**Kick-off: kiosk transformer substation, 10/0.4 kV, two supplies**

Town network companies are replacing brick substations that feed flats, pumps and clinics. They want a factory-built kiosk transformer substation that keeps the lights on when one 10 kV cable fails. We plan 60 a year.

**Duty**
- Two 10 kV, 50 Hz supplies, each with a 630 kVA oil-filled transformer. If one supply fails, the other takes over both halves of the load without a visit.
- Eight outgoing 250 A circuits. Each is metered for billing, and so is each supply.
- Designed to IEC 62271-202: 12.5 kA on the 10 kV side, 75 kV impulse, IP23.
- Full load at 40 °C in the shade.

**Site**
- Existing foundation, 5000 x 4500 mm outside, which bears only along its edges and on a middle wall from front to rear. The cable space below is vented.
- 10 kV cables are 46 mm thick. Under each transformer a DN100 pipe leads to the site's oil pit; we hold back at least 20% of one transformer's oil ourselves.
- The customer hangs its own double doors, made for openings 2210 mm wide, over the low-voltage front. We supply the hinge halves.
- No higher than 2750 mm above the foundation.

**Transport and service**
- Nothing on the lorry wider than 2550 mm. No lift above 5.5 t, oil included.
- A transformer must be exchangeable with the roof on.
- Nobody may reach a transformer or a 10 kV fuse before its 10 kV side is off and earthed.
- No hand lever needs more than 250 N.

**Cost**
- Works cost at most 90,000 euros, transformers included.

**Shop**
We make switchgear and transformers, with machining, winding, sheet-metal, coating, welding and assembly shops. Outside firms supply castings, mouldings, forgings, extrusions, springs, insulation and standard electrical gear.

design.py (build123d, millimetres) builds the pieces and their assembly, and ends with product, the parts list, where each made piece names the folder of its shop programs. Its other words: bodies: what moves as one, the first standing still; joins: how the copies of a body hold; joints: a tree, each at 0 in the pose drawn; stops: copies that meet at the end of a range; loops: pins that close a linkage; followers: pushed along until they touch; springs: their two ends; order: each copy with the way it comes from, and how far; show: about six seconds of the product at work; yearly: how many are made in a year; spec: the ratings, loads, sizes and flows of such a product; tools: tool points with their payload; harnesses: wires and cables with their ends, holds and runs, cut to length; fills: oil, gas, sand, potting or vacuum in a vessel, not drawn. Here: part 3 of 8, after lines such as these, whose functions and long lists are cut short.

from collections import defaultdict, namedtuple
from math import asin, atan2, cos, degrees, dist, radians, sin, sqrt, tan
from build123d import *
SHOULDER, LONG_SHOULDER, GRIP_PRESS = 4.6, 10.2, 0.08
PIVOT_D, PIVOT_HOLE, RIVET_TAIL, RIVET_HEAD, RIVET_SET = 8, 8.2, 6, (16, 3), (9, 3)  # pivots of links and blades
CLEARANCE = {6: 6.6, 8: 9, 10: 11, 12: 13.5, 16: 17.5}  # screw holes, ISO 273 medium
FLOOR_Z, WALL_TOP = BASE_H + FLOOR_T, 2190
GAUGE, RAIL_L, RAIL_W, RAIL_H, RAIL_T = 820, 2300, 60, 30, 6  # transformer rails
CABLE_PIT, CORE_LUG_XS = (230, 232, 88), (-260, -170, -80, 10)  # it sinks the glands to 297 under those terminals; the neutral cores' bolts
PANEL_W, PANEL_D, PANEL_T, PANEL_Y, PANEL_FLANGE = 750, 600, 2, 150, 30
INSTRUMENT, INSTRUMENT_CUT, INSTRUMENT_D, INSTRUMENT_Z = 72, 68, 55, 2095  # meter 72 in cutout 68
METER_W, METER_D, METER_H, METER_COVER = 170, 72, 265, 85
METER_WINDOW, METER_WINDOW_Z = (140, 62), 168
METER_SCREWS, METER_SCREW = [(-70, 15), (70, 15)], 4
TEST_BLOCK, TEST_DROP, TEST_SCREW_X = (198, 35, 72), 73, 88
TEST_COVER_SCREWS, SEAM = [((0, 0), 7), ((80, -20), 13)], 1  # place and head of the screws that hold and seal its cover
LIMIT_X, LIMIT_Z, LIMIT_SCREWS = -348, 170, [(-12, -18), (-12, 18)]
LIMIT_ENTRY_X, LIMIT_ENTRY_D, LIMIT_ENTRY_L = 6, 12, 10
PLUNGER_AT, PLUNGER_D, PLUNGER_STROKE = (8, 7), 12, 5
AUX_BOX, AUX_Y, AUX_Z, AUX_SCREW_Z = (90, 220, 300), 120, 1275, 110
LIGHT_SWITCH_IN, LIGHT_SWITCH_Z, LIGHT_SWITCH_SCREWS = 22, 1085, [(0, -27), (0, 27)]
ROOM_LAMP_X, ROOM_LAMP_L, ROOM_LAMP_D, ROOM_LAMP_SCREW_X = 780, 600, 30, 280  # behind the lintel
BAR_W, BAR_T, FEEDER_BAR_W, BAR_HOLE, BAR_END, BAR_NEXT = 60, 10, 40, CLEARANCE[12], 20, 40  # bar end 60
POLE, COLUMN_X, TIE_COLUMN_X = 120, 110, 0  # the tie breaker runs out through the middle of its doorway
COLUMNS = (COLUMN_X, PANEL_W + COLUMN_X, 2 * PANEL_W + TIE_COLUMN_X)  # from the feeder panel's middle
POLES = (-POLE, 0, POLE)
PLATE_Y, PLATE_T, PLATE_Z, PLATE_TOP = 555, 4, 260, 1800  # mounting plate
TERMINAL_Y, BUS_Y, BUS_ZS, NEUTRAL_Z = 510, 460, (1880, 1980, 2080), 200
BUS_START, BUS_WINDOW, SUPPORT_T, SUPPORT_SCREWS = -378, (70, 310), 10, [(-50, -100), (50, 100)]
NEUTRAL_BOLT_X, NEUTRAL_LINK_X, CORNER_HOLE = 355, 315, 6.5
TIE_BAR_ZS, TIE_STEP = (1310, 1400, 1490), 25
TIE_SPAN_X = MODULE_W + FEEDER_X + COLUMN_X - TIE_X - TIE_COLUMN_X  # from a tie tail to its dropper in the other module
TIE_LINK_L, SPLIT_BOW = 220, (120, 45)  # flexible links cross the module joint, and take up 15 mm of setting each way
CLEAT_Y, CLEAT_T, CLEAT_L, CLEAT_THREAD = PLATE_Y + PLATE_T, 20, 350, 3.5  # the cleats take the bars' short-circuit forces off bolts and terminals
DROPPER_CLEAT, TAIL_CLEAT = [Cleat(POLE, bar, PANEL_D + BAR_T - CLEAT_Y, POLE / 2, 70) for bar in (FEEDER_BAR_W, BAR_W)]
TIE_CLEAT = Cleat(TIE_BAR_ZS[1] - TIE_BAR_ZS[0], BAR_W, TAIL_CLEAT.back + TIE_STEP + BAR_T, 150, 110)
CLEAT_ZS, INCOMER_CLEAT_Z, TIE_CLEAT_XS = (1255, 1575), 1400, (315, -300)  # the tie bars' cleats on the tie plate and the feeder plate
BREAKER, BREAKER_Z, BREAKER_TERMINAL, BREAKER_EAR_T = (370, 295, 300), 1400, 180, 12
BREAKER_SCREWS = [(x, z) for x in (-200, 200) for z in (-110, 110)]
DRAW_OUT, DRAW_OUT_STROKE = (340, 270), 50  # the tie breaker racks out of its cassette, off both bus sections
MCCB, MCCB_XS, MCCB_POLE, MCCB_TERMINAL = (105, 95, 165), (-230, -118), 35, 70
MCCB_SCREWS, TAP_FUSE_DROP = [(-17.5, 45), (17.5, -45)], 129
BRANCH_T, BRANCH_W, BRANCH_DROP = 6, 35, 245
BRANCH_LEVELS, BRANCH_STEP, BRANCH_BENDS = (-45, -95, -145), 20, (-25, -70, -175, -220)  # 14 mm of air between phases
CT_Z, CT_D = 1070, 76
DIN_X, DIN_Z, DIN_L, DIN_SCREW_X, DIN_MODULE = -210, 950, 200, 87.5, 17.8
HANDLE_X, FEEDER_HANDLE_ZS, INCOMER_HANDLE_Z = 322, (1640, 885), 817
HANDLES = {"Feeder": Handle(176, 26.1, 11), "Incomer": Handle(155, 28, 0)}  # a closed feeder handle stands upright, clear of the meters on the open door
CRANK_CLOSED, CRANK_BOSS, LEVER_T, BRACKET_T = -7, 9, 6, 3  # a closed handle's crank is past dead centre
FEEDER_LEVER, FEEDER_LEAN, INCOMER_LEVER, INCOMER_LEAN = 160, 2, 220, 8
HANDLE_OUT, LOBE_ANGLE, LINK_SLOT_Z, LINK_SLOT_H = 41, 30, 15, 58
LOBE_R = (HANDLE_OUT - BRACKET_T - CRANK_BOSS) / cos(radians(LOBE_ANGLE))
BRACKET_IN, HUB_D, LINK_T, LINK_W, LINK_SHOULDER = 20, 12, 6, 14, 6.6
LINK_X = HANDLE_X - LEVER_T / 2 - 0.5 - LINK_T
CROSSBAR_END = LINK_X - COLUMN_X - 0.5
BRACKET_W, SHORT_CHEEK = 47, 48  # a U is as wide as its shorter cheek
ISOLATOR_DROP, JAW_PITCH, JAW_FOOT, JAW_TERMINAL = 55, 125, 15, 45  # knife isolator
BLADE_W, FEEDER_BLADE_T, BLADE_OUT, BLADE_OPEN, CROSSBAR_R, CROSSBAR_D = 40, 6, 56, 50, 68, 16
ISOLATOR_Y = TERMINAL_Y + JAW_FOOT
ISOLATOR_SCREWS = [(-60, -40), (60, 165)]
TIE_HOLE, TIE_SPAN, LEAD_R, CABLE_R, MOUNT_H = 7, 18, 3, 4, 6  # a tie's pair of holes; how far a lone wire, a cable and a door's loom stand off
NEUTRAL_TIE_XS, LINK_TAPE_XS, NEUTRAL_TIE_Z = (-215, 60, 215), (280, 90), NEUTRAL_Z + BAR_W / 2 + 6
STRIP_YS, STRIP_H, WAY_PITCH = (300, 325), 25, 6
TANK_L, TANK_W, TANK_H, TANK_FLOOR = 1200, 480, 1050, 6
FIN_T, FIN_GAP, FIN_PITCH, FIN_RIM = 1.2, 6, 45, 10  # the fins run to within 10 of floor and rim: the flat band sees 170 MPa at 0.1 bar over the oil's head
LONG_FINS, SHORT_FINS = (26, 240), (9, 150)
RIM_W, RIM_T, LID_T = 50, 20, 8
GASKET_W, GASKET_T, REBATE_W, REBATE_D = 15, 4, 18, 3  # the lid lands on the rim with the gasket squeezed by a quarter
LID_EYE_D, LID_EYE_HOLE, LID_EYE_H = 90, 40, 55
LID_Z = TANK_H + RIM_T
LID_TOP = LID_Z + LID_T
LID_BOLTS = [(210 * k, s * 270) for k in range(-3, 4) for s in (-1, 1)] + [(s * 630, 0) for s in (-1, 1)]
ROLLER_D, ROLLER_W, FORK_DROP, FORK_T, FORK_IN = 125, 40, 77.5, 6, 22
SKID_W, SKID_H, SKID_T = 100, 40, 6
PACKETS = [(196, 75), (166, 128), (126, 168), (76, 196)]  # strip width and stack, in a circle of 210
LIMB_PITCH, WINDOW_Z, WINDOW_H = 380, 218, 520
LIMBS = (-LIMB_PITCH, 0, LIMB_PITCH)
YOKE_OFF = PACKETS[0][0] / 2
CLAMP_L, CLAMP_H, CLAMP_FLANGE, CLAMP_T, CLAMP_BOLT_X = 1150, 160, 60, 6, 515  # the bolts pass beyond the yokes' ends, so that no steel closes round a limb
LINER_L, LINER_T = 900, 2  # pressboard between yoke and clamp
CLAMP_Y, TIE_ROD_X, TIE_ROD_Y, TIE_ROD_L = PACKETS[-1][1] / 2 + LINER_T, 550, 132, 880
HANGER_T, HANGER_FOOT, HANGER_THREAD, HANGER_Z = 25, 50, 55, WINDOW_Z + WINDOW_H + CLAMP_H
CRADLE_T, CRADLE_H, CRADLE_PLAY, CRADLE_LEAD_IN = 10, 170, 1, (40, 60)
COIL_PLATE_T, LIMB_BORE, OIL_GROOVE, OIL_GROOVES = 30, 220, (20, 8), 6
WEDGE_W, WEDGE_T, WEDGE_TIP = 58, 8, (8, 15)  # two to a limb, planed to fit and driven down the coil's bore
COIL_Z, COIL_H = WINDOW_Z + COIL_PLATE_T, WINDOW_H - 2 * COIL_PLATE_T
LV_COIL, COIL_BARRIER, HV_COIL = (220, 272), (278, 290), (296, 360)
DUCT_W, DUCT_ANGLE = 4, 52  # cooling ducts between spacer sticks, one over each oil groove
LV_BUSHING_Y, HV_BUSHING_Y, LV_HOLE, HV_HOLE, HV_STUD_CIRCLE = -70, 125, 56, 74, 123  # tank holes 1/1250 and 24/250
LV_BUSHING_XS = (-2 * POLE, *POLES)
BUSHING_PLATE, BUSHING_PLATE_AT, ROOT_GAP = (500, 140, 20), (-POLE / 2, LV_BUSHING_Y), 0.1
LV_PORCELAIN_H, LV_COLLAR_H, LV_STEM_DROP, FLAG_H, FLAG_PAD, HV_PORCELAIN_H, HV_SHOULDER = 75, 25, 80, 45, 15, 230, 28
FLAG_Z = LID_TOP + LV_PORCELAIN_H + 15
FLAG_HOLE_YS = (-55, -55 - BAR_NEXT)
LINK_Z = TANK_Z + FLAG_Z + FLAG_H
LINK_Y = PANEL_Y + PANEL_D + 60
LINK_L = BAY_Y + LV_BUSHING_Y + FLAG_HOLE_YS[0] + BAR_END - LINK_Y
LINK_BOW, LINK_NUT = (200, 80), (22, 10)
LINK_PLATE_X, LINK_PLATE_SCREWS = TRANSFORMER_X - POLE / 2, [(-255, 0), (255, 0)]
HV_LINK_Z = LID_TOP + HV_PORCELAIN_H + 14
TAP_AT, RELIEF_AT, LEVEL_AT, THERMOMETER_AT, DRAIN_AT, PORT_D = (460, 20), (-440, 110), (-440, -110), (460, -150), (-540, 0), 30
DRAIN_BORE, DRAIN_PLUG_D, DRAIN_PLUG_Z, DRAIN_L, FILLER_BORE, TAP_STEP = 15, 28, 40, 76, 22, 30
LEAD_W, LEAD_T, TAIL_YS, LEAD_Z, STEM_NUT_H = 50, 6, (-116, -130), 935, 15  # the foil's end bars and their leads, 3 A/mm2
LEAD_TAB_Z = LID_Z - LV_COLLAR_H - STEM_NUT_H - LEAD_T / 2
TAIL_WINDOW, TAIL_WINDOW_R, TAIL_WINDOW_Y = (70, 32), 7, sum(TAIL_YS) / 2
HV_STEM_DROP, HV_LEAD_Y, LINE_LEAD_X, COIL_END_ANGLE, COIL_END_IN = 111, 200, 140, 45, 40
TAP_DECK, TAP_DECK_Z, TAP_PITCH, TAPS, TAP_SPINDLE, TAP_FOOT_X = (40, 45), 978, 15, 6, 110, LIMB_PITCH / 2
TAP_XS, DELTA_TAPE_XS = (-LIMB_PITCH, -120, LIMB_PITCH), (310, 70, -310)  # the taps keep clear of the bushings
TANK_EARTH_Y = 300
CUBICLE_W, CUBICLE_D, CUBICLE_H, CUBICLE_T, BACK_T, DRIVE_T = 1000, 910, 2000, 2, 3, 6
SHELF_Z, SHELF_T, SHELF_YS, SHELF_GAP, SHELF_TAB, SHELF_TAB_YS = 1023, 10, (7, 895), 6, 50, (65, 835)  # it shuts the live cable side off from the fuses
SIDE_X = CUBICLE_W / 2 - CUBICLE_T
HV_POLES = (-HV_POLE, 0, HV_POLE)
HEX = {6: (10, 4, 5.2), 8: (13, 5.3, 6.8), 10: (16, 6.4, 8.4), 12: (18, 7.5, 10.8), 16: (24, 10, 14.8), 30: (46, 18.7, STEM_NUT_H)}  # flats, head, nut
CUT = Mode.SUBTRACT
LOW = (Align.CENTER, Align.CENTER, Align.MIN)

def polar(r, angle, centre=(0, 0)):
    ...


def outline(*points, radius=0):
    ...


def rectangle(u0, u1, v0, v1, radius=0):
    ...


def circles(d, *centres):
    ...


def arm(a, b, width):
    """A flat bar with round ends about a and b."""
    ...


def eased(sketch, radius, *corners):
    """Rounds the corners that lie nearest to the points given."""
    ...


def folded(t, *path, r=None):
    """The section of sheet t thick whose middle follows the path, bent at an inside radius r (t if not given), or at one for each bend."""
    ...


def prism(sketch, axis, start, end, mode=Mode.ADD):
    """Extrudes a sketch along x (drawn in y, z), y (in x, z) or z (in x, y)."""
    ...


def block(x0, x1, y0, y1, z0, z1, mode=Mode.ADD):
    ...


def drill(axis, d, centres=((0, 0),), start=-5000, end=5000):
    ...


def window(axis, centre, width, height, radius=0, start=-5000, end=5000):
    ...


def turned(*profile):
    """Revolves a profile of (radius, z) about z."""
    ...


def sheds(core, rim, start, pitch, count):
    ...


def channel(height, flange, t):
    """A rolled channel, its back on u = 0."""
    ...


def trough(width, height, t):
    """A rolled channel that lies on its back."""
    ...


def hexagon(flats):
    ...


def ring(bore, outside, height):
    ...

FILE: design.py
def make_button():
    with BuildPart() as part:
        turned((0, -45), (10, -45), (10, -20), (11, -20), (11, 0), (15, 0), (15, 9), (12, 10), (12, 14), (0, 14))
    return part.part


def make_selector():
    with BuildPart() as part:
        turned((0, -55), (10, -55), (10, -20), (11, -20), (11, 0), (24, 0), (24, 3), (16, 4), (15, 12), (0, 12))
        prism(arm((0, -20), (0, 16), 10), "z", 4, 28)
    return part.part


def make_instrument():
    """Moving-iron meter with a 72 mm bezel and catches near its corners."""
    half, case, pivot = INSTRUMENT / 2, INSTRUMENT_CUT / 2 - 0.25, (20, -20)
    with BuildPart() as part:
        prism(rectangle(-half, half, -half, half, 2), "z", 0, 8)
        block(-case, case, -case, case, -INSTRUMENT_D, 0)
        window("z", (0, 0), 62, 62, start=5, end=8)
        prism(arm(pivot, polar(42, 178, pivot), 1.5), "z", 5, 6)
        for k in range(7):
            prism(arm(polar(43, 90 + 15 * k, pivot), polar(48, 90 + 15 * k, pivot), 1), "z", 4.7, 5, CUT)
        for y in (-26, 26):
            prism(outline((-case - 0.8, -PANEL_T), (-case, -PANEL_T - 2.4), (case, -PANEL_T - 2.4), (case + 0.8, -PANEL_T)), "y", y - 5, y + 5)
    return part.part


# ---- Bought units on a sheet: their back is on y = 0
def cover_seam(width, z0, z1, radius, y):
    """The line where a case's cover meets its base."""
    half = width / 2
    prism(rectangle(-half - SEAM, half + SEAM, z0 + radius + SEAM, z1 + SEAM) - rectangle(SEAM - half, half - SEAM, z0, z1 - SEAM, radius), "y", y - SEAM, y, CUT)


def make_meter():
    """Three-phase energy meter; z is 0 under its terminal cover."""
    half = METER_W / 2
    with BuildPart() as part:
        prism(rectangle(-half, half, METER_COVER, METER_H, 14), "y", -METER_D, 0)
        chamfer(part.faces().sort_by(Axis.Y)[0].edges(), 6)
        prism(outline((0, 0), (0, METER_COVER + 15), (-56, METER_COVER + 15), (-56, 35), (-40, 0)), "x", 4 - half, half - 4)
        window("y", (0, METER_WINDOW_Z), *METER_WINDOW, 4, -METER_D, 2 - METER_D)
        window("y", (-15, METER_WINDOW_Z + 10), 80, 22, 1, -METER_D, 3 - METER_D)
        window("y", (0, METER_H - 35), METER_WINDOW[0], 40, 4, -METER_D, 1 - METER_D)
        window("y", (0, METER_COVER - 25), METER_WINDOW[0], 36, 6, -METER_D, -54)
        cover_seam(METER_W, METER_COVER, METER_H, 14, -METER_D / 2)
        drill("y", 4.5, METER_SCREWS)
        drill("y", 10, METER_SCREWS, -METER_D, -6)
    return part.part


def make_test_block():
    width, depth, height = TEST_BLOCK
    screws = [(s * TEST_SCREW_X, 0) for s in (-1, 1)]
    with BuildPart() as part:
        prism(rectangle(-width / 2, width / 2, -height / 2, height / 2, 5), "y", -depth, 0)
        chamfer(part.faces().sort_by(Axis.Y)[0].edges(), 2)
        drill("y", 4.5, screws)
        drill("y", 10, screws, -depth, -31)
        cover_seam(width, -height / 2, height / 2, 5, 5 - depth)
        for centre, head in TEST_COVER_SCREWS:
            prism(circles(head + 2 * SEAM, centre) - circles(head, centre), "y", -depth, 3 - depth, CUT)
            window("y", centre, head + SEAM, SEAM, start=-depth, end=SEAM - depth)
    return part.part


def make_limit_switch():
    with BuildPart() as part:
        prism(rectangle(-21, 21, -27, 27, 4), "y", -31, 0)
        prism(rectangle(-4, 21, -8, 22, 3), "y", -53, -31)
        drill("y", PLUNGER_D, [PLUNGER_AT], end=-30)
        prism(circles(LIMIT_ENTRY_D, (LIMIT_ENTRY_X, 0)), "y", 0, LIMIT_ENTRY_L)
        drill("y", 4.5, LIMIT_SCREWS)
    return part.part


def make_limit_plunger():
    with BuildPart() as part:
        prism(circles(PLUNGER_D - 0.1, PLUNGER_AT), "y", -60, -30 - PLUNGER_STROKE)
        prism(circles(26, PLUNGER_AT), "y", -71, -53 - PLUNGER_STROKE)
        fillet(part.faces().sort_by(Axis.Y)[0].edges(), 5)
    return part.part


def make_auxiliary_box():
    """Lighting board; x is 0 on its back."""
    depth, width, height = AUX_BOX
    with BuildPart() as part:
        prism(rectangle(-width / 2, width / 2, -height / 2, height / 2, 8), "x", 0, depth)
        window("x", (0, 0), width - 50, 100, 5, depth - 3, depth)
        drill("x", 5, [(0, s * AUX_SCREW_Z) for s in (-1, 1)], 0, 12)
    return part.part


def make_light_switch():
    with BuildPart() as part:
        prism(rectangle(-52, 14, -36, 36, 6), "y", 0, 42)
        prism(outline((42, -20), (42, 20), (49, 20), (44, -20)), "x", -39, 1)
        drill("y", 4.5, LIGHT_SWITCH_SCREWS)
        drill("y", 10, LIGHT_SWITCH_SCREWS, start=4)
    return part.part


def make_room_lamp():
    """LED batten, wired through from end to end."""
    half, screws = ROOM_LAMP_L / 2, [(s * ROOM_LAMP_SCREW_X, 0) for s in (-1, 1)]
    with BuildPart() as part:
        prism(eased(rectangle(0, ROOM_LAMP_D, -16, 16), 12, (ROOM_LAMP_D, -16), (ROOM_LAMP_D, 16)), "x", -half, half)
        drill("y", 4.5, screws)
        drill("y", 10, screws, start=4)
    return part.part


def breaker_terminals():
    return [(x, s * BREAKER_TERMINAL) for s in (-1, 1) for x in POLES]


def breaker_frame():
    """With front terminals and ears that are bolted on from the front; each way of its control strip has two clamps."""
    width, depth, height = BREAKER
    block(-width / 2, width / 2, 30 - depth, 0, -height / 2, height / 2)
    block(-width / 2, width / 2, TERMINAL_Y - PLATE_Y, 0, -BREAKER_TERMINAL - 25, BREAKER_TERMINAL + 25)
    block(-width / 2 - 30, width / 2 + 30, -BREAKER_EAR_T, 0, -130, 130)
    block(-50, 50, 30 - depth, STRIP_YS[1] + 10 - PLATE_Y, 0, height / 2 + STRIP_H)
    drill("y", 12, breaker_terminals(), TERMINAL_Y - PLATE_Y, -20)
    drill("y", CLEARANCE[8], BREAKER_SCREWS)


def breaker_face():
    depth = BREAKER[1]
    prism(rectangle(-150, 150, -125, 125, 10), "y", -depth, 30 - depth)
    window("y", (-95, 0), 70, 190, 4, -depth, 3 - depth)
    prism(circles(28, (10, 40), (60, 40)), "y", -depth - 4, -depth)
    prism(rectangle(105, 130, -90, 90, 6), "y", -depth - 12, -depth)


def make_air_breaker():
    """Fixed three-pole breaker with a motor drive."""
    with BuildPart() as part:
        breaker_frame()
        breaker_face()
    return part.part


def make_tie_cassette():
    with BuildPart() as part:
        breaker_frame()
        window("y", (0, 0), *DRAW_OUT, end=TERMINAL_Y - PLATE_Y)
    return part.part


def make_tie_breaker():
    (width, height), play = DRAW_OUT, 0.1
    with BuildPart() as part:
        block(play - width / 2, width / 2 - play, 30 - BREAKER[1], TERMINAL_Y - PLATE_Y, -height / 2, height / 2 - play)
        breaker_face()
    return part.part


def make_feeder_breaker():
    """With box terminals, and three current transformers in a module below; each of its voltage taps leaves through a 2 A fuse in a drawer."""
    width, depth, height = MCCB
    face, foot = TERMINAL_Y - PLATE_Y, -height / 2 - 75
    with BuildPart() as part:
        block(-width / 2, width / 2, -depth, 0, -height / 2, height / 2)
        block(-width / 2, width / 2, 8 - depth, 0, foot, 0)
        block(-width / 2, width / 2, -depth - 5, -depth, -25, 25)
        block(-7, 7, -depth - 30, -depth, 0, 14)
        for x in (-MCCB_POLE, 0, MCCB_POLE):
            block(x - 10.5, x + 10.5, face - BRANCH_T, face, MCCB_TERMINAL - 10, height, CUT)
            drill("z", 20, [(x, face)], foot, foot + 25)
            prism(Pos(x, -TAP_FUSE_DROP) * rectangle(-14, 14, -6, 6, 2), "y", 4 - depth, 8 - depth)
            drill("y", 14, [(x, MCCB_TERMINAL), (x, foot + 12)], -depth, 20 - depth)
        drill("y", 5.5, MCCB_SCREWS)
        drill("y", 11, MCCB_SCREWS, -depth, -10)
    return part.part


def make_incomer_ct():
    """CT window for a bar 60x10, with its clamp screw; the origin is on the bar's axis."""
    with BuildPart() as part:
        prism(rectangle(-50, 50, -CT_D / 2, CT_D / 2, 12), "z", -35, 35)
        block(-10, 10, -18, -BAR_T / 2 - 1, 35, 53)
        block(-BAR_W / 2 - 0.5, BAR_W / 2 + 0.5, -BAR_T / 2 - 1, BAR_T / 2, -35, 35, CUT)
        prism(circles(5, (0, 45)), "y", -21, -BAR_T / 2)
        prism(circles(9.5, (0, 45)), "y", -25, -21)
    return part.part


def make_din_rail():
    """DIN rail 35 x 7.5."""
    with BuildPart() as part:
        prism(folded(1, (-7, -17.5), (-7, -13), (-0.5, -13), (-0.5, 13), (-7, 13), (-7, 17.5), r=0.5), "x", -DIN_L / 2, DIN_L / 2)
        with BuildSketch(Plane.XZ):
            with GridLocations(25, 0, DIN_L // 25, 1):
                SlotOverall(15, 5.3)
        extrude(amount=2, both=True, mode=CUT)
    return part.part


def make_modular_device(poles):
    """With a DIN foot; y is 0 on the rail's lips."""
    half = poles * DIN_MODULE / 2
    with BuildPart() as part:
        block(-half, half, -44, 5, -45, 45)
        block(-half, half, -62, -44, -22.5, 22.5)
        prism(outline((0, -17.6), (1.2, -17.6), (1.2, -16.5), (5, -17.6), (5, 16), (1.2, 16), (1.2, 17.6), (0, 17.6)), "x", -half, half, CUT)
    return part.part


# ---- Knife isolator and its handle
def make_isolator(pad, blade):
    """The fixed part of a bought knife switch; z is 0 at the blades' pivots. A steel spring backs each cheek."""
    with BuildPart() as part:
        prism(rectangle(-160, 160, -68, JAW_PITCH + 68, 6), "y", 0, PLATE_Y - ISOLATOR_Y)
        for x in POLES:
            for z, way in ((0, -1), (JAW_PITCH, 1)):
                block(x - pad / 2, x + pad / 2, -JAW_FOOT, 0, *sorted((z - way * 16, z + way * (JAW_TERMINAL + BAR_END))))
                for side in (-1, 1):
                    block(*sorted((x + side * blade / 2, x + side * (blade / 2 + 5))), -BLADE_OUT - 18, 0, z - 16, z + 16)
                    block(*sorted((x + side * blade / 2, x + side * (blade / 2 + 7))), -BLADE_OUT - 8, 0, z - 10, z + 10)
        drill("y", 12, isolator_terminals(), -JAW_FOOT, 5)
        drill("y", CLEARANCE[8], ISOLATOR_SCREWS)
        drill("x", 8, [(-BLADE_OUT, 0)])
    return part.part


def isolator_terminals():
    return [(x, z) for x in POLES for z in (-JAW_TERMINAL, JAW_PITCH + JAW_TERMINAL)]


def make_isolator_blades(blade):
    with BuildPart() as part:
        prism(circles(CROSSBAR_D, (0, CROSSBAR_R)), "x", -POLE - 20, CROSSBAR_END)
        for x in POLES:
            prism(arm((0, 0), (0, JAW_PITCH + 10), BLADE_W), "x", x - blade / 2, x + blade / 2)
            prism(circles(7.9), "x", x - blade / 2 - 7, x + blade / 2 + 7)
        drill("x", 6, [(0, CROSSBAR_R)], CROSSBAR_END - 18, CROSSBAR_END)
    return part.part


def crank_pin(kind, centre=(0, 0)):
    return polar(HANDLES[kind].crank, HANDLES[kind].throw + CRANK_CLOSED, centre)


def link_ends(kind):
    """Crank pin and crossbar in (y, z) from the handle's height, with the isolator open."""
    return crank_pin(kind, (-HANDLE_OUT, 0)), polar(CROSSBAR_R, 90 + BLADE_OPEN, (ISOLATOR_Y - BLADE_OUT, -ISOLATOR_DROP))


def isolator_link(kind):
    ends, neck = [(0, 0), (dist(*link_ends(kind)), 0)], HANDLES[kind].neck
    with BuildPart() as part:
        for leg in [(end, (2 * neck, neck)) for end in ends] if neck else [ends]:
            prism(arm(*leg, LINK_W), "x", 0, LINK_T)
        drill("x", PIVOT_D, ends)
    return part.part


def make_isolator_link():
    return isolator_link("Incomer")


def make_feeder_link():
    return isolator_link("Feeder")


def handle_lever(kind, length, lean, width):
    """About its pivot. One lobe meets the bracket when open, the other when closed."""
    crank = crank_pin(kind)
    with BuildPart() as part:
        for end in (crank, polar(LOBE_R, -LOBE_ANGLE), polar(LOBE_R, HANDLES[kind].throw + LOBE_ANGLE)):
            prism(arm((0, 0), end, 2 * CRANK_BOSS), "x", -LEVER_T / 2, LEVER_T / 2)
        prism(circles(30), "x", -LEVER_T / 2, LEVER_T / 2)
        prism(Rot(0, 0, -lean) * rectangle(-width / 2, width / 2, -length, 0), "x", -LEVER_T / 2, LEVER_T / 2)
        drill("x", HUB_D + 0.1)
        drill("x", 6, [crank])
    return part.part


def make_lever_hub():
    return ring(8, HUB_D, BRACKET_W - 0.4)


def make_feeder_lever():
    return handle_lever("Feeder", FEEDER_LEVER, FEEDER_LEAN, 16)


def make_incomer_lever():
    return handle_lever("Incomer", INCOMER_LEVER, INCOMER_LEAN, 18)


def make_ball_knob():
    with BuildPart() as part:
        Sphere(18)
        window("z", (0, 0), LEVER_T - GRIP_PRESS, 16, start=0)
    return part.part


def make_handle_grip(thick, width, length):
    """A push-on grip for flat bar; z is 0 at the bar's end."""
    with BuildPart() as part:
        prism(circles(width + 8), "z", -8, length)
        fillet(part.edges().sort_by(Axis.Z)[0], 6)
        window("z", (0, 0), thick - GRIP_PRESS, width, start=0)
    return part.part


def handle_bracket(height, left_cheek=None):
    """A U on the panel's face, slotted for the link; x is 0 on the lever."""
    left, right, mid, half = -BRACKET_IN - BRACKET_T / 2, BRACKET_W - BRACKET_IN + BRACKET_T / 2, BRACKET_T / 2, height / 2
    cheek = outline((20, -half), (20, half), (-14, half), (-SHORT_CHEEK, 14), (-SHORT_CHEEK, -14), (-14, -half), radius=10)
    with BuildPart() as part:
        prism(folded(BRACKET_T, (left, -100), (left, -mid), (right, -mid), (right, -100)), "z", -half, half)
        for kept, x in ((left_cheek or cheek, left), (cheek, right)):
            prism(rectangle(-120, 0, -height, height) - kept, "x", x - BRACKET_T, x + BRACKET_T, CUT)
        window("y", (LINK_X + LINK_T / 2 - HANDLE_X, LINK_SLOT_Z), LINK_T + 1.4, LINK_SLOT_H)
        drill("x", 6, [(-HANDLE_OUT, 0)])
        drill("x", 8, [(-HANDLE_OUT, 0)], start=0)
    return part.part


def make_feeder_bracket():
    return handle_bracket(96)


def make_sector_bracket():
    return handle_bracket(180, outline((60, -90), (60, 90), (-20, 90), (-72, 35), (-72, -35), (-20, -90), radius=30))


# ---- Copper bars: the origin is in the first hole unless said
def flat_bar(width, *path, t=BAR_T):
    prism(folded(t, *path), "x", -width / 2, width / 2)


def riser(width, height):
    """From a terminal up behind the lower busbars, and forward to its own."""
    low, high = TERMINAL_Y - BAR_T / 2, BUS_Y + 1.5 * BAR_T
    with BuildPart() as part:
        flat_bar(width, (0, -BAR_END), (0, height - 85), (high - low, height - 45), (high - low, height + BAR_END))
        drill("y", BAR_HOLE, [(0, 0), (0, height)])
    return part.part


def jaw_top(handle_z):
    return handle_z - ISOLATOR_DROP + JAW_PITCH + JAW_TERMINAL


def jaw_bottom(handle_z):
    return handle_z - ISOLATOR_DROP - JAW_TERMINAL


def feeder_riser(phase):
    return riser(FEEDER_BAR_W, BUS_ZS[phase] - jaw_top(FEEDER_HANDLE_ZS[0]))


def breaker_riser(phase):
    return riser(BAR_W, BUS_ZS[phase] - BREAKER_Z - BREAKER_TERMINAL)


def dropper(phase):
    """From a busbar over the mounting plate, down behind it and forward to the lower isolator."""
    height, rear, tab = BUS_ZS[phase] - jaw_top(FEEDER_HANDLE_ZS[1]), PANEL_D + BAR_T - TERMINAL_Y, BUS_Y + 3 * BAR_T - TERMINAL_Y
    with BuildPart() as part:
        flat_bar(FEEDER_BAR_W, (0, -BAR_END), (0, 55), (rear, 55), (rear, height + 48), (tab, height + 48), (tab, height - BAR_END))
        drill("y", BAR_HOLE, start=-BAR_T, end=BAR_T)
        drill("y", BAR_HOLE, [(0, height)], tab - BAR_T, tab + BAR_T)
        drill("y", BAR_HOLE, [(0, TIE_BAR_ZS[phase] - jaw_top(FEEDER_HANDLE_ZS[1]))])
    return part.part


def branch(phase):
    """From one pole of an isolator to the same pole of two breakers. Each phase crosses in a plane of its own, and its legs step back below the lowest crossing."""
    level, half, out, foot = BRANCH_LEVELS[phase], BRANCH_W / 2, -BRANCH_STEP * phase, -BRANCH_DROP - 10
    legs = [x + (phase - 1) * MCCB_POLE - COLUMN_X - POLES[phase] for x in MCCB_XS]
    bends = zip((0, out, out, 0), BRANCH_BENDS) if phase else ()
    with BuildSketch() as blank:
        add(rectangle(-half, half, level - half, BAR_END))
        add(rectangle(legs[0] - 10, half, level - half, level + half))
        for x in legs:
            add(rectangle(x - 10, x + 10, foot, level))
    with BuildPart() as part:
        prism(folded(BRANCH_T, (0, BAR_END), *bends, (0, foot)), "x", legs[0] - 10, half)
        prism(blank.sketch, "y", out - BRANCH_T, BRANCH_T, Mode.INTERSECT)
        drill("y", BAR_HOLE)
    return part.part


def make_feeder_riser_a():
    return feeder_riser(0)


def make_feeder_riser_b():
    return feeder_riser(1)


def make_feeder_riser_c():
    return feeder_riser(2)


def make_breaker_riser_a():
    return breaker_riser(0)


def make_breaker_riser_b():
    return breaker_riser(1)


def make_breaker_riser_c():
    return breaker_riser(2)


def make_dropper_a():
    return dropper(0)


def make_dropper_b():
    return dropper(1)


def make_dropper_c():
    return dropper(2)


def make_branch_a():
    return branch(0)


def make_branch_b():
    return branch(1)


def make_branch_c():
    return branch(2)


def make_breaker_link():
    height = BREAKER_Z - BREAKER_TERMINAL - jaw_top(INCOMER_HANDLE_Z)
    with BuildPart() as part:
        block(-BAR_W / 2, BAR_W / 2, -BAR_T / 2, BAR_T / 2, -BAR_END, height + BAR_END)
        drill("y", BAR_HOLE, [(0, 0), (0, height)])
    return part.part


def link_lap(origin_y):
    """The two bolts of a transformer link, from a bar's origin in the panel."""
    return [(0, LINK_Y - PANEL_Y - origin_y + BAR_END + k * BAR_NEXT) for k in (0, 1)]


def make_incomer_tail():
    """From the isolator back through the mounting plate and up to the transformer link."""
    rear, top, lap = PANEL_D + BAR_T - TERMINAL_Y, LINK_Z - BAR_T / 2 - jaw_bottom(INCOMER_HANDLE_Z), link_lap(TERMINAL_Y - BAR_T / 2)
    with BuildPart() as part:
        flat_bar(BAR_W, (0, BAR_END), (0, -55), (rear, -55), (rear, top), (lap[1][1] + BAR_END, top))
        drill("y", BAR_HOLE, start=-BAR_T, end=BAR_T)
        drill("z", BAR_HOLE, lap)
    return part.part


def make_neutral_tail():
    top, lap = LINK_Z - BAR_T / 2 - NEUTRAL_Z, link_lap(PANEL_D + 1.5 * BAR_T)
    with BuildPart() as part:
        flat_bar(BAR_W, (0, -BAR_W / 2), (0, top), (lap[1][1] + BAR_END, top))
        drill("y", BAR_HOLE)
        drill("z", BAR_HOLE, lap)
    return part.part


def make_tie_tail():
    rear, heights = PANEL_D + BAR_T - TERMINAL_Y, [z - BREAKER_Z + BREAKER_TERMINAL for z in TIE_BAR_ZS]
    with BuildPart() as part:
        flat_bar(BAR_W, (0, BAR_END), (0, -55), (rear, -55), (rear, CLEAT_ZS[-1] + CLEAT_T - BREAKER_Z + BREAKER_TERMINAL))
        drill("y", BAR_HOLE, start=-BAR_T, end=BAR_T)
        drill("y", BAR_HOLE, [(0, z) for z in heights])
    return part.part


def tie_bar(pole):
    """From a tie tail or a dropper toward the module joint; it steps back over the other phases."""
    span = (TIE_SPAN_X - TIE_LINK_L) / 2 - pole
    with BuildPart() as part:
        prism(folded(BAR_T, (-BAR_END, 0), (38, 0), (70, TIE_STEP), (span + BAR_END, TIE_STEP)), "z", -BAR_W / 2, BAR_W / 2)
        drill("y", BAR_HOLE, [(0, 0), (span, 0)])
    return part.part


def make_long_tie_bar():
    return tie_bar(-POLE)


def make_tie_bar():
    return tie_bar(0)


def make_short_tie_bar():
    return tie_bar(POLE)


def make_split_link(span, *more_holes):
    """Copper foils, press-welded solid at both ends. The bow gives along and across, and the link swivels on its two bolts."""
    (width, height), mid = SPLIT_BOW, BAR_T / 2
    with BuildPart() as part:
        prism(folded(BAR_T, (-BAR_END, mid), ((span - width) / 2, mid), (span / 2, mid + height), ((span + width) / 2, mid), (span + BAR_END, mid), r=3 * BAR_T), "z", -BAR_W / 2, BAR_W / 2)
        drill("y", BAR_HOLE, [(x, 0) for off in (0, *more_holes) for x in (off, span - off)])
    return part.part


def cleat_outline(cleat):
    """A comb with a notch for each bar, its corners relieved; y is 0 on the mounting plate."""
    floor, half, relief = cleat.back - BAR_T, cleat.bar / 2 + 0.2, 9
    with BuildSketch() as sketch:
        add(rectangle(-CLEAT_L / 2, CLEAT_L / 2, 0, cleat.back))
        for x in (-cleat.pitch, 0, cleat.pitch):
            add(rectangle(x - half, x + half, floor, cleat.back), mode=CUT)
            for corner in (x - half + relief / 2, x + half - relief / 2):
                add(arm((corner, floor - 1), (corner, cleat.back), relief), mode=CUT)
    return sketch.sketch


def cap_outline(cleat):
    return rectangle(-CLEAT_L / 2, CLEAT_L / 2, cleat.back, cleat.bolt_l - CLEAT_THREAD)


def cleat_half(sketch, cleat):
    with BuildPart() as part:
        prism(sketch(cleat), "z", -CLEAT_T / 2, CLEAT_T / 2)
        drill("y", CLEARANCE[8], [(s * cleat.bolt_x, 0) for s in (-1, 1)])
    return part.part


def make_dropper_cleat():
    return cleat_half(cleat_outline, DROPPER_CLEAT)


def make_tail_cleat():
    return cleat_half(cleat_outline, TAIL_CLEAT)


def make_tie_cleat():
    return cleat_half(cleat_outline, TIE_CLEAT)


def make_cleat_cap():
    return cleat_half(cap_outline, TAIL_CLEAT)


def make_tie_cleat_cap():
    return cleat_half(cap_outline, TIE_CLEAT)

def make_transformer_link():
    """Copper foils, press-welded solid at both ends; the bow keeps strain off the bushing. The panel's end has two steel press-in nuts."""
    (width, height), bow, mid, nuts = LINK_BOW, LINK_L - 300, BAR_T / 2, [(0, BAR_END + k * BAR_NEXT) for k in (0, 1)]
    with BuildPart() as part:
        prism(folded(BAR_T, (0, mid), (bow - width / 2, mid), (bow, mid + height), (bow + width / 2, mid), (LINK_L, mid), r=4 * BAR_T), "x", -BAR_W / 2, BAR_W / 2)
        drill("z", BAR_HOLE, nuts + [(0, LINK_L - y) for _, y in nuts])
        prism(circles(LINK_NUT[0], *nuts) - circles(12, *nuts), "z", BAR_T, BAR_T + LINK_NUT[1])
    return part.part


def link_plate_sketches():
    """Its outline, then its windows."""
    half, deep = BAR_W / 2 + 5, BAR_T / 2 + 0.5
    return [rectangle(-275, 275, -55, 55, 6), *[rectangle(x + POLE / 2 - half, x + POLE / 2 + half, -deep, deep + LINK_NUT[1], 4.5) for x in LV_BUSHING_XS]]


def make_link_plate():
    plate, *windows = link_plate_sketches()
    with BuildPart() as part:
        prism(plate - windows, "y", 0, SUPPORT_T)
        drill("y", 8, LINK_PLATE_SCREWS)
    return part.part


def busbar(panels):
    """x is 0 at the feeder panel's middle."""
    with BuildPart() as part:
        block(BUS_START, COLUMNS[panels - 1] + POLE + BAR_W / 2, 0, BAR_T, -BAR_W / 2, BAR_W / 2)
        drill("y", BAR_HOLE, [(column + x, 0) for column in COLUMNS[:panels] for x in POLES])
    return part.part


def make_long_busbar():
    return busbar(3)


def make_short_busbar():
    return busbar(2)


def bus_support_sketches():
    """Its outline, then its windows."""
    half = BAR_T / 2 + 0.2
    return [rectangle(-65, 65, -175, 175, 6), *[rectangle(-half, half, z - BUS_ZS[1] - BAR_W / 2, z - BUS_ZS[1] + BAR_W / 2 + 0.4) for z in BUS_ZS]]


def make_bus_support():
    """The windows' corners are drilled out."""
    plate, *windows = bus_support_sketches()
    with BuildPart() as part:
        prism(plate - windows, "x", 0, SUPPORT_T)
        drill("x", CORNER_HOLE, [(v.X, v.Y) for sketch in windows for v in sketch.vertices()])
        drill("x", 5, SUPPORT_SCREWS)
    return part.part


def neutral_bolts(panels):
    return [k * PANEL_W - NEUTRAL_BOLT_X for k in (0, 1)] + [k * PANEL_W + NEUTRAL_BOLT_X for k in range(1, panels)]


def neutral_bar(panels):
    """Neutral and earth in one, bolted to every panel; x is 0 at the feeder panel's middle."""
    end = (panels - 1) * PANEL_W
    with BuildPart() as part:
        block(-PANEL_W / 2, end + PANEL_W / 2, 0, BAR_T, -BAR_W / 2, BAR_W / 2)
        drill("y", 8, [(x, 0) for x in neutral_bolts(panels)])
        drill("y", 10, [(x, 0) for x in CORE_LUG_XS])
        drill("y", BAR_HOLE, [(x, 0) for x in (-NEUTRAL_LINK_X, PANEL_W + COLUMN_X + LV_BUSHING_XS[0], end + NEUTRAL_LINK_X)])
        drill("y", TIE_HOLE, [(k * PANEL_W + x, BAR_END) for k in range(panels) for x in NEUTRAL_TIE_XS])
    return part.part


def make_long_neutral_bar():
    return neutral_bar(3)


def make_short_neutral_bar():
    return neutral_bar(2)


# ---- Transformer, 630 kVA, sealed tank with corrugated walls
def make_tank_floor():
    with BuildPart() as part:
        prism(rectangle(-TANK_L / 2 - 15, TANK_L / 2 + 15, -TANK_W / 2 - 15, TANK_W / 2 + 15, 8), "z", -TANK_FLOOR, 0)
        drill("z", PORT_D, [DRAIN_AT])
    return part.part


def fin_wall(length, count, depth):
    """x is 0 at its middle, y on its inner face."""
    with BuildPart() as part:
        block(-length / 2, length / 2, 0, FIN_T, 0, TANK_H)
        with Locations((0, 0, TANK_H / 2)), GridLocations(FIN_PITCH, 0, count, 1):
            Box(FIN_GAP + 2 * FIN_T, depth + FIN_T, TANK_H - 2 * FIN_RIM, align=(Align.CENTER, Align.MIN, Align.CENTER))
            Box(FIN_GAP, depth, TANK_H - 2 * FIN_RIM - 2 * FIN_T, align=(Align.CENTER, Align.MIN, Align.CENTER), mode=CUT)
    return part.part


def make_long_fin_wall():
    return fin_wall(TANK_L + 2 * FIN_T, *LONG_FINS)


def make_short_fin_wall():
    return fin_wall(TANK_W, *SHORT_FINS)


def lid_flange(thick, hole):
    prism(rectangle(-TANK_L / 2 - RIM_W, TANK_L / 2 + RIM_W, -TANK_W / 2 - RIM_W, TANK_W / 2 + RIM_W, 15), "z", 0, thick)
    drill("z", hole, LID_BOLTS)


def make_tank_rim():
    with BuildPart() as part:
        lid_flange(RIM_T, 12)
        window("z", (0, 0), TANK_L - 10, TANK_W - 10, 8)
        window("z", (0, 0), TANK_L + 2 * REBATE_W, TANK_W + 2 * REBATE_W, REBATE_W, start=RIM_T - REBATE_D)
    return part.part


def make_lid_gasket():
    with BuildPart() as part:
        with BuildSketch():
            RectangleRounded(TANK_L + 2 * GASKET_W, TANK_W + 2 * GASKET_W, GASKET_W + 8)
            RectangleRounded(TANK_L, TANK_W, 8, mode=CUT)
        extrude(amount=GASKET_T)
    return part.part


def bushing_studs():
    return [polar(HV_STUD_CIRCLE / 2, 45 + 90 * k) for k in range(4)]


def make_tank_lid():
    with BuildPart() as part:
        lid_flange(LID_T, CLEARANCE[12])
        window("z", BUSHING_PLATE_AT, *BUSHING_PLATE)
        drill("z", HV_HOLE, [(x, HV_BUSHING_Y) for x in HV_POLES])
        drill("z", PORT_D, [TAP_AT, RELIEF_AT, LEVEL_AT, THERMOMETER_AT])
        for side in (-1, 1):
            window("z", (side * TIE_ROD_X, 0), HANGER_T + 0.6, LID_EYE_D + 0.6)
    return part.part


def make_bushing_plate():
    """Non-magnetic, so that no iron closes round one phase; it is seal-welded into the lid."""
    length, width, corner = BUSHING_PLATE
    with BuildPart() as part:
        with BuildSketch():
            RectangleRounded(length - 2 * ROOT_GAP, width - 2 * ROOT_GAP, corner - ROOT_GAP)
            with GridLocations(POLE, 0, len(LV_BUSHING_XS), 1):
                Circle(LV_HOLE / 2, mode=CUT)
        extrude(amount=LID_T)
    return part.part


def hanger_blank():
    half, top, eye = TIE_ROD_Y + HANGER_FOOT / 2, LID_Z - HANGER_Z, (0, LID_TOP + LID_EYE_H - HANGER_Z)
    with BuildPart() as part:
        prism(rectangle(-half, half, 0, top) + arm((0, top - LID_EYE_D), eye, LID_EYE_D), "x", -HANGER_T / 2, HANGER_T / 2)
        window("x", (0, 0), 2 * (half - HANGER_FOOT), 2 * (top - HANGER_FOOT), 30)
        drill("x", LID_EYE_HOLE, [eye])
    return part.part


def make_core_hanger():
    """Its lifting eye is seal-welded through the lid, and two tie rods draw its feet onto the upper clamps; z is 0 under the feet."""
    blank = hanger_blank()
    with BuildPart() as part:
        add(blank)
        drill("z", 16, [(0, s * TIE_ROD_Y) for s in (-1, 1)], end=HANGER_THREAD)
    return part.part


def make_core_cradle():
    """Welded on the tank's floor. Its tongues enter between the lower clamps and their bolts, and keep the core from swaying."""
    end, half, mid, (narrow, long) = CLAMP_BOLT_X - 8 - CRADLE_PLAY - CRADLE_T / 2, CLAMP_Y - CRADLE_PLAY, CRADLE_T / 2, CRADLE_LEAD_IN
    with BuildPart() as part:
        prism(folded(CRADLE_T, (-end, CRADLE_H), (-end, mid), (end, mid), (end, CRADLE_H), r=1.5 * CRADLE_T), "y", -half, half)
        for side in (-1, 1):
            prism(outline((side * half, CRADLE_H - long), (side * half, CRADLE_H), (side * (half - narrow), CRADLE_H)), "x", -TANK_L, TANK_L, CUT)
    return part.part


def make_skid():
    with BuildPart() as part:
        prism(trough(SKID_W, SKID_H, SKID_T), "y", -GAUGE / 2 - 45, GAUGE / 2 + 45)
        drill("x", 8, [(TANK_EARTH_Y, SKID_H / 2)])
    return part.part


def make_castor():
    """A rigid weld-on castor, about its axle."""
    half, top = FORK_IN + FORK_T / 2, FORK_DROP - FORK_T / 2
    with BuildPart() as part:
        prism(folded(FORK_T, (-half, -25), (-half, top), (half, top), (half, -25), r=8), "x", -40, 40)
        prism(circles(ROLLER_D), "y", -ROLLER_W / 2, ROLLER_W / 2)
        prism(hexagon(24), "y", -half - 12, half + 12)
    return part.part


def make_core_limb():
    """Its stepped ends mesh with the yokes' packets."""
    with BuildPart() as part:
        for (width, stack), (_, inside) in zip(PACKETS, [(0, 0), *PACKETS]):
            reach = YOKE_OFF - width / 2
            block(-width / 2, width / 2, inside / 2, stack / 2, -reach, WINDOW_H + reach)
        mirror(about=Plane.XZ)
    return part.part


def make_core_yoke():
    with BuildPart() as part:
        for width, stack in PACKETS:
            Box(2 * LIMB_PITCH + width, stack, width)
    return part.part


def make_clamp_liner():
    with BuildPart() as part:
        Box(LINER_L, LINER_T, CLAMP_H, align=LOW)
    return part.part


def make_yoke_wrap():
    """It lines both lower clamps; z is 0 on their upper flanges."""
    side, floor = CLAMP_Y - LINER_T / 2, -2 * YOKE_OFF - LINER_T / 2
    with BuildPart() as part:
        prism(folded(LINER_T, (-side, 0), (-side, floor), (side, floor), (side, 0), r=20), "x", -LINER_L / 2, LINER_L / 2)
    return part.part


def make_core_clamp():
    """z is 0 on the flange that bears on the coils."""
    with BuildPart() as part:
        prism(channel(CLAMP_H, CLAMP_FLANGE, CLAMP_T), "x", -CLAMP_L / 2, CLAMP_L / 2)
        drill("y", CLEARANCE[16], [(s * CLAMP_BOLT_X, YOKE_OFF) for s in (-1, 1)])
        drill("z", CLEARANCE[16], [(s * TIE_ROD_X, TIE_ROD_Y - CLAMP_Y) for s in (-1, 1)])
    return part.part


def tail_window(x, y):
    width, depth = TAIL_WINDOW
    return rectangle(x - width / 2, x + width / 2, y - depth / 2, y + depth / 2, TAIL_WINDOW_R)


def make_lead_clamp():
    """The upper clamp on the low-voltage side: both tails of a winding rise through one window."""
    clamp = make_core_clamp()
    with BuildPart() as part:
        add(clamp)
        for x in LIMBS:
            prism(tail_window(x, -TAIL_WINDOW_Y - CLAMP_Y), "z", 0, CLAMP_H, CUT)
    return part.part


def limb_bore(x):
    """It clears the limb by 5 all round, and opens into the window for the winding's tails."""
    bore = circles(LIMB_BORE, (x, 0)) + tail_window(x, TAIL_WINDOW_Y) + tail_window(x, -LIMB_BORE / 2)
    return eased(bore, TAIL_WINDOW_R, *[(x + s * TAIL_WINDOW[0] / 2, -LIMB_BORE / 2) for s in (-1, 1)])


def wedge_outline():
    half, (narrow, long) = WEDGE_W / 2, WEDGE_TIP
    return outline((narrow - half, 0), (half - narrow, 0), (half, long), (half, WINDOW_H - 2), (-half, WINDOW_H - 2), (-half, long))


def make_coil_wedge():
    """Centres the inner winding and the coil plates on a limb."""
    with BuildPart() as part:
        prism(wedge_outline(), "x", -WEDGE_T / 2, WEDGE_T / 2)
    return part.part


def coil_plate_outline():
    half, side = CLAMP_L / 2, HV_COIL[1] / 2
    return outline((-half, -side / 2), (side / 2 - half, -side), (half - side / 2, -side), (half, -side / 2), (half, HV_LEAD_Y + 22), (-half, HV_LEAD_Y + 22), radius=20)


def oil_grooves():
    """Each from a limb to beyond its coil."""
    angles = [k * 360 / OIL_GROOVES for k in range(OIL_GROOVES)]
    return [(polar(YOKE_OFF - 5, angle, (x, 0)), polar(LIMB_PITCH / 2 + 15, angle, (x, 0))) for x in LIMBS for angle in angles]


def coil_plate_holes():
    """For the leads, and for two tie rods."""
    return [(x + dx, HV_LEAD_Y) for x in LIMBS for dx in (-LINE_LEAD_X, 0, LINE_LEAD_X)] + [(s * TIE_ROD_X, TIE_ROD_Y) for s in (1, -1)]


def make_coil_plate():
    """Presses the three coils, lets oil into their ducts and braces the leads."""
    width, depth = OIL_GROOVE
    with BuildPart() as part:
        prism(coil_plate_outline(), "z", 0, COIL_PLATE_T)
        for x in LIMBS:
            prism(limb_bore(x), "z", 0, COIL_PLATE_T, CUT)
        for ends in oil_grooves():
            prism(arm(*ends, width), "z", COIL_PLATE_T - depth, COIL_PLATE_T, CUT)
        drill("z", width, coil_plate_holes())
    return part.part


def ducted_coil(bore, outside):
    middle = (bore + outside) / 2
    Cylinder(outside / 2, COIL_H, align=LOW)
    drill("z", bore)
    duct = (circles(middle + DUCT_W) - circles(middle - DUCT_W)) & outline((0, 0), polar(outside, -DUCT_ANGLE / 2), polar(outside, DUCT_ANGLE / 2))
    for place in PolarLocations(0, OIL_GROOVES):
        prism(place * duct, "z", 0, COIL_H, CUT)


def make_lv_winding():
    """Copper foil, with a bar cold-welded to each end."""
    with BuildPart() as part:
        ducted_coil(*LV_COIL)
        for y in TAIL_YS:
            block(-LEAD_W / 2, LEAD_W / 2, y - LEAD_T / 2, y + LEAD_T / 2, COIL_H, LEAD_Z + LEAD_W / 2 - COIL_Z)
    return part.part


def lv_lead(y, limbs, stem_x):
    """Brazed on the tails of the limbs given; its tab goes between the nuts of a bushing. z is 0 on the lap."""
    tab, half = LEAD_TAB_Z - LEAD_Z, LEAD_W / 2
    left, right = stem_x - BAR_W / 2, stem_x + BAR_W / 2
    with BuildPart() as part:
        prism(folded(LEAD_T, (y, -half), (y, tab), (LV_BUSHING_Y + BAR_W / 2, tab), r=1.5 * LEAD_T), "x", left, right)
        block(min(limbs[0] - half, left), max(limbs[-1] + half, right), y - LEAD_T / 2, y + LEAD_T / 2, -half, half)
        drill("z", 31, [(stem_x, LV_BUSHING_Y)])
    return part.part


def phase_lead(phase):
    return lv_lead(TAIL_YS[0] + LEAD_T, [LIMBS[phase]], POLES[phase])


def make_phase_lead_a():
    return phase_lead(0)


def make_phase_lead_b():
    return phase_lead(1)


def make_phase_lead_c():
    return phase_lead(2)


def make_star_bar():
    return lv_lead(TAIL_YS[1] - LEAD_T, LIMBS, LV_BUSHING_XS[0])


def make_coil_barrier():
    return ring(*COIL_BARRIER, COIL_H)


def make_hv_winding():
    """Enamelled wire, with taps at 2.5 and 5 per cent each way."""
    with BuildPart() as part:
        ducted_coil(*HV_COIL)
    return part.part


def make_lv_bushing():
    """Bushing 1/1250 with its gasket, stem M30 x 2 and flag; z is 0 on the lid."""
    flag = FLAG_Z - LID_TOP
    with BuildPart() as part:
        turned((0, 1 - LID_T), (LV_HOLE / 2 - 1, 1 - LID_T), (LV_HOLE / 2 - 1, 0), (48, 0), (48, 17), (35, 25), *sheds(35, 48, 41, 28, 1), (35, LV_PORCELAIN_H), (0, LV_PORCELAIN_H))
        prism(circles(30), "z", -LV_STEM_DROP, flag)
        prism(hexagon(46), "z", LV_PORCELAIN_H, flag)
        block(-BAR_W / 2, BAR_W / 2, -BAR_W / 2, BAR_W / 2, flag, flag + FLAG_H)
        block(-BAR_W / 2, BAR_W / 2, FLAG_HOLE_YS[1] - BAR_END, 0, flag + FLAG_H - FLAG_PAD, flag + FLAG_H)
        drill("z", 12, [(0, y) for y in FLAG_HOLE_YS])
    return part.part


def make_lv_collar():
    """The bushing's inner insulator and nut; z is 0 under the lid."""
    with BuildPart() as part:
        prism(circles(90), "z", -LV_COLLAR_H, 0)
        prism(hexagon(46), "z", -LV_COLLAR_H - STEM_NUT_H, -LV_COLLAR_H)
        drill("z", 30)
    return part.part


def make_hv_bushing():
    """Bushing 24/250 with its gasket, flange and stem M12; z is 0 on the lid."""
    with BuildPart() as part:
        turned((0, -80), (25, -80), (HV_HOLE / 2 - 2, -20), (HV_HOLE / 2 - 2, 0), (52, 0), (52, HV_SHOULDER - 8), (76, HV_SHOULDER - 8), (76, HV_SHOULDER), (35, HV_SHOULDER),
               *sheds(35, 65, 85, 50, 3), (35, HV_PORCELAIN_H), (0, HV_PORCELAIN_H))
        drill("z", CLEARANCE[10], bushing_studs(), 0, HV_SHOULDER)
        prism(circles(12), "z", -HV_STEM_DROP, HV_LINK_Z - LID_TOP + 22)
        for nut in (4, 19):
            prism(hexagon(HEX[12][0]), "z", nut - HV_STEM_DROP, nut + 12 - HV_STEM_DROP)
        prism(circles(50), "z", HV_PORCELAIN_H, HV_LINK_Z - LID_TOP)
    return part.part


def tank_fitting(*body):
    """A bought fitting on an M30 x 2 spigot."""
    turned((0, -LID_T), (PORT_D / 2, -LID_T), (PORT_D / 2, 0), (18, 0), *body)
    prism(hexagon(41), "z", 0, 12)


def make_relief_valve():
    """The filler neck; its cap lifts at 0.3 bar."""
    with BuildPart() as part:
        tank_fitting((18, 70), (32, 70), (32, 105), (24, 112), (0, 112))
        drill("z", FILLER_BORE, end=85)
    return part.part


def make_level_gauge():
    with BuildPart() as part:
        tank_fitting((18, 20), (26, 20), (26, 85), (20, 92), (0, 92))
    return part.part


def make_thermometer():
    """Its pocket dips into the top oil, and its contacts close at 95 and 105 C; the dial faces the door."""
    dial = (0, 80)
    with BuildPart() as part:
        tank_fitting((18, 12), (8, 12), (8, 50), (0, 50))
        prism(circles(14), "z", -110, -LID_T)
        prism(circles(80, dial), "x", -14, 14)
        drill("x", 70, [dial], start=12)
        prism(arm(dial, polar(25, 130, dial), 2), "x", 12, 13)
        for angle in range(-30, 211, 20):
            prism(arm(polar(28, angle, dial), polar(33, angle, dial), 1), "x", 11.7, 12, CUT)
    return part.part


def make_drain_valve():
    with BuildPart() as part:
        tank_fitting((18, 16), (24, 20), (24, 60), (16, 64), (16, DRAIN_L), (0, DRAIN_L))
        drill("z", DRAIN_BORE)
        drill("y", DRAIN_PLUG_D, [(0, DRAIN_PLUG_Z)], end=14)
    return part.part


def make_drain_cock():
    """The valve's plug and lever, shut; a quarter turn brings its port in line."""
    with BuildPart() as part:
        prism(circles(DRAIN_PLUG_D, (0, DRAIN_PLUG_Z)), "y", -28, 14)
        prism(arm((0, DRAIN_PLUG_Z), (60, DRAIN_PLUG_Z), 14), "y", -34, -28)
        drill("x", DRAIN_BORE, [(0, DRAIN_PLUG_Z)])
    return part.part


def make_tap_switch():
    with BuildPart() as part:
        tank_fitting((18, 14), (36, 14), (36, 24), (0, 24))
        prism(circles(28), "z", -TAP_SPINDLE, -LID_T)
        drill("z", 14, start=-40)
        for k in range(-2, 3):
            prism(arm(polar(30, k * TAP_STEP), polar(34, k * TAP_STEP), 1), "z", 23.5, 24, CUT)
    return part.part


def make_tap_deck():
    """The tap switch's contact rail, astride the yoke; its rack bridges two of six contacts in each phase."""
    (width, height), (x, y), yoke = TAP_DECK, TAP_AT, WINDOW_Z + WINDOW_H + 2 * YOKE_OFF - TAP_DECK_Z
    half = PACKETS[0][1] / 2
    with BuildPart() as part:
        block(-LIMB_PITCH - 60, x + 30, y - width / 2, y + width / 2, -height / 2, height / 2)
        for foot in (-TAP_FOOT_X, TAP_FOOT_X):
            block(foot - 12, foot + 12, -half - 8, half + 8, yoke - 12, -height / 2)
            block(foot - 12, foot + 12, -half, half, yoke - 12, yoke, CUT)
        prism(circles(9, *[(middle + TAP_PITCH * (k - (TAPS - 1) / 2), 0) for middle in TAP_XS for k in range(TAPS)]), "y", y, y + width / 2 + 10)
        drill("z", 28, [TAP_AT], LID_TOP - TAP_SPINDLE - TAP_DECK_Z - 2)
    return part.part


def make_tap_knob():
    with BuildPart() as part:
        turned((0, -39.9), (6.95, -39.9), (6.95, 24.1), (28, 24.1), (28, 40), (0, 40))
        prism(outline((-30, -7), (22, -7), (30, 0), (22, 7), (-30, 7), radius=1), "z", 40, 60)
    return part.part


# ---- High-voltage cubicle: sheets have z = 0 on the floor
def shelf_notch():
    """The shelf slides in through the flange that takes the drive side."""
    window("y", (SIDE_X - DRIVE_T, SHELF_Z + SHELF_T / 2 - FLOOR_Z), 20, SHELF_T + 2)
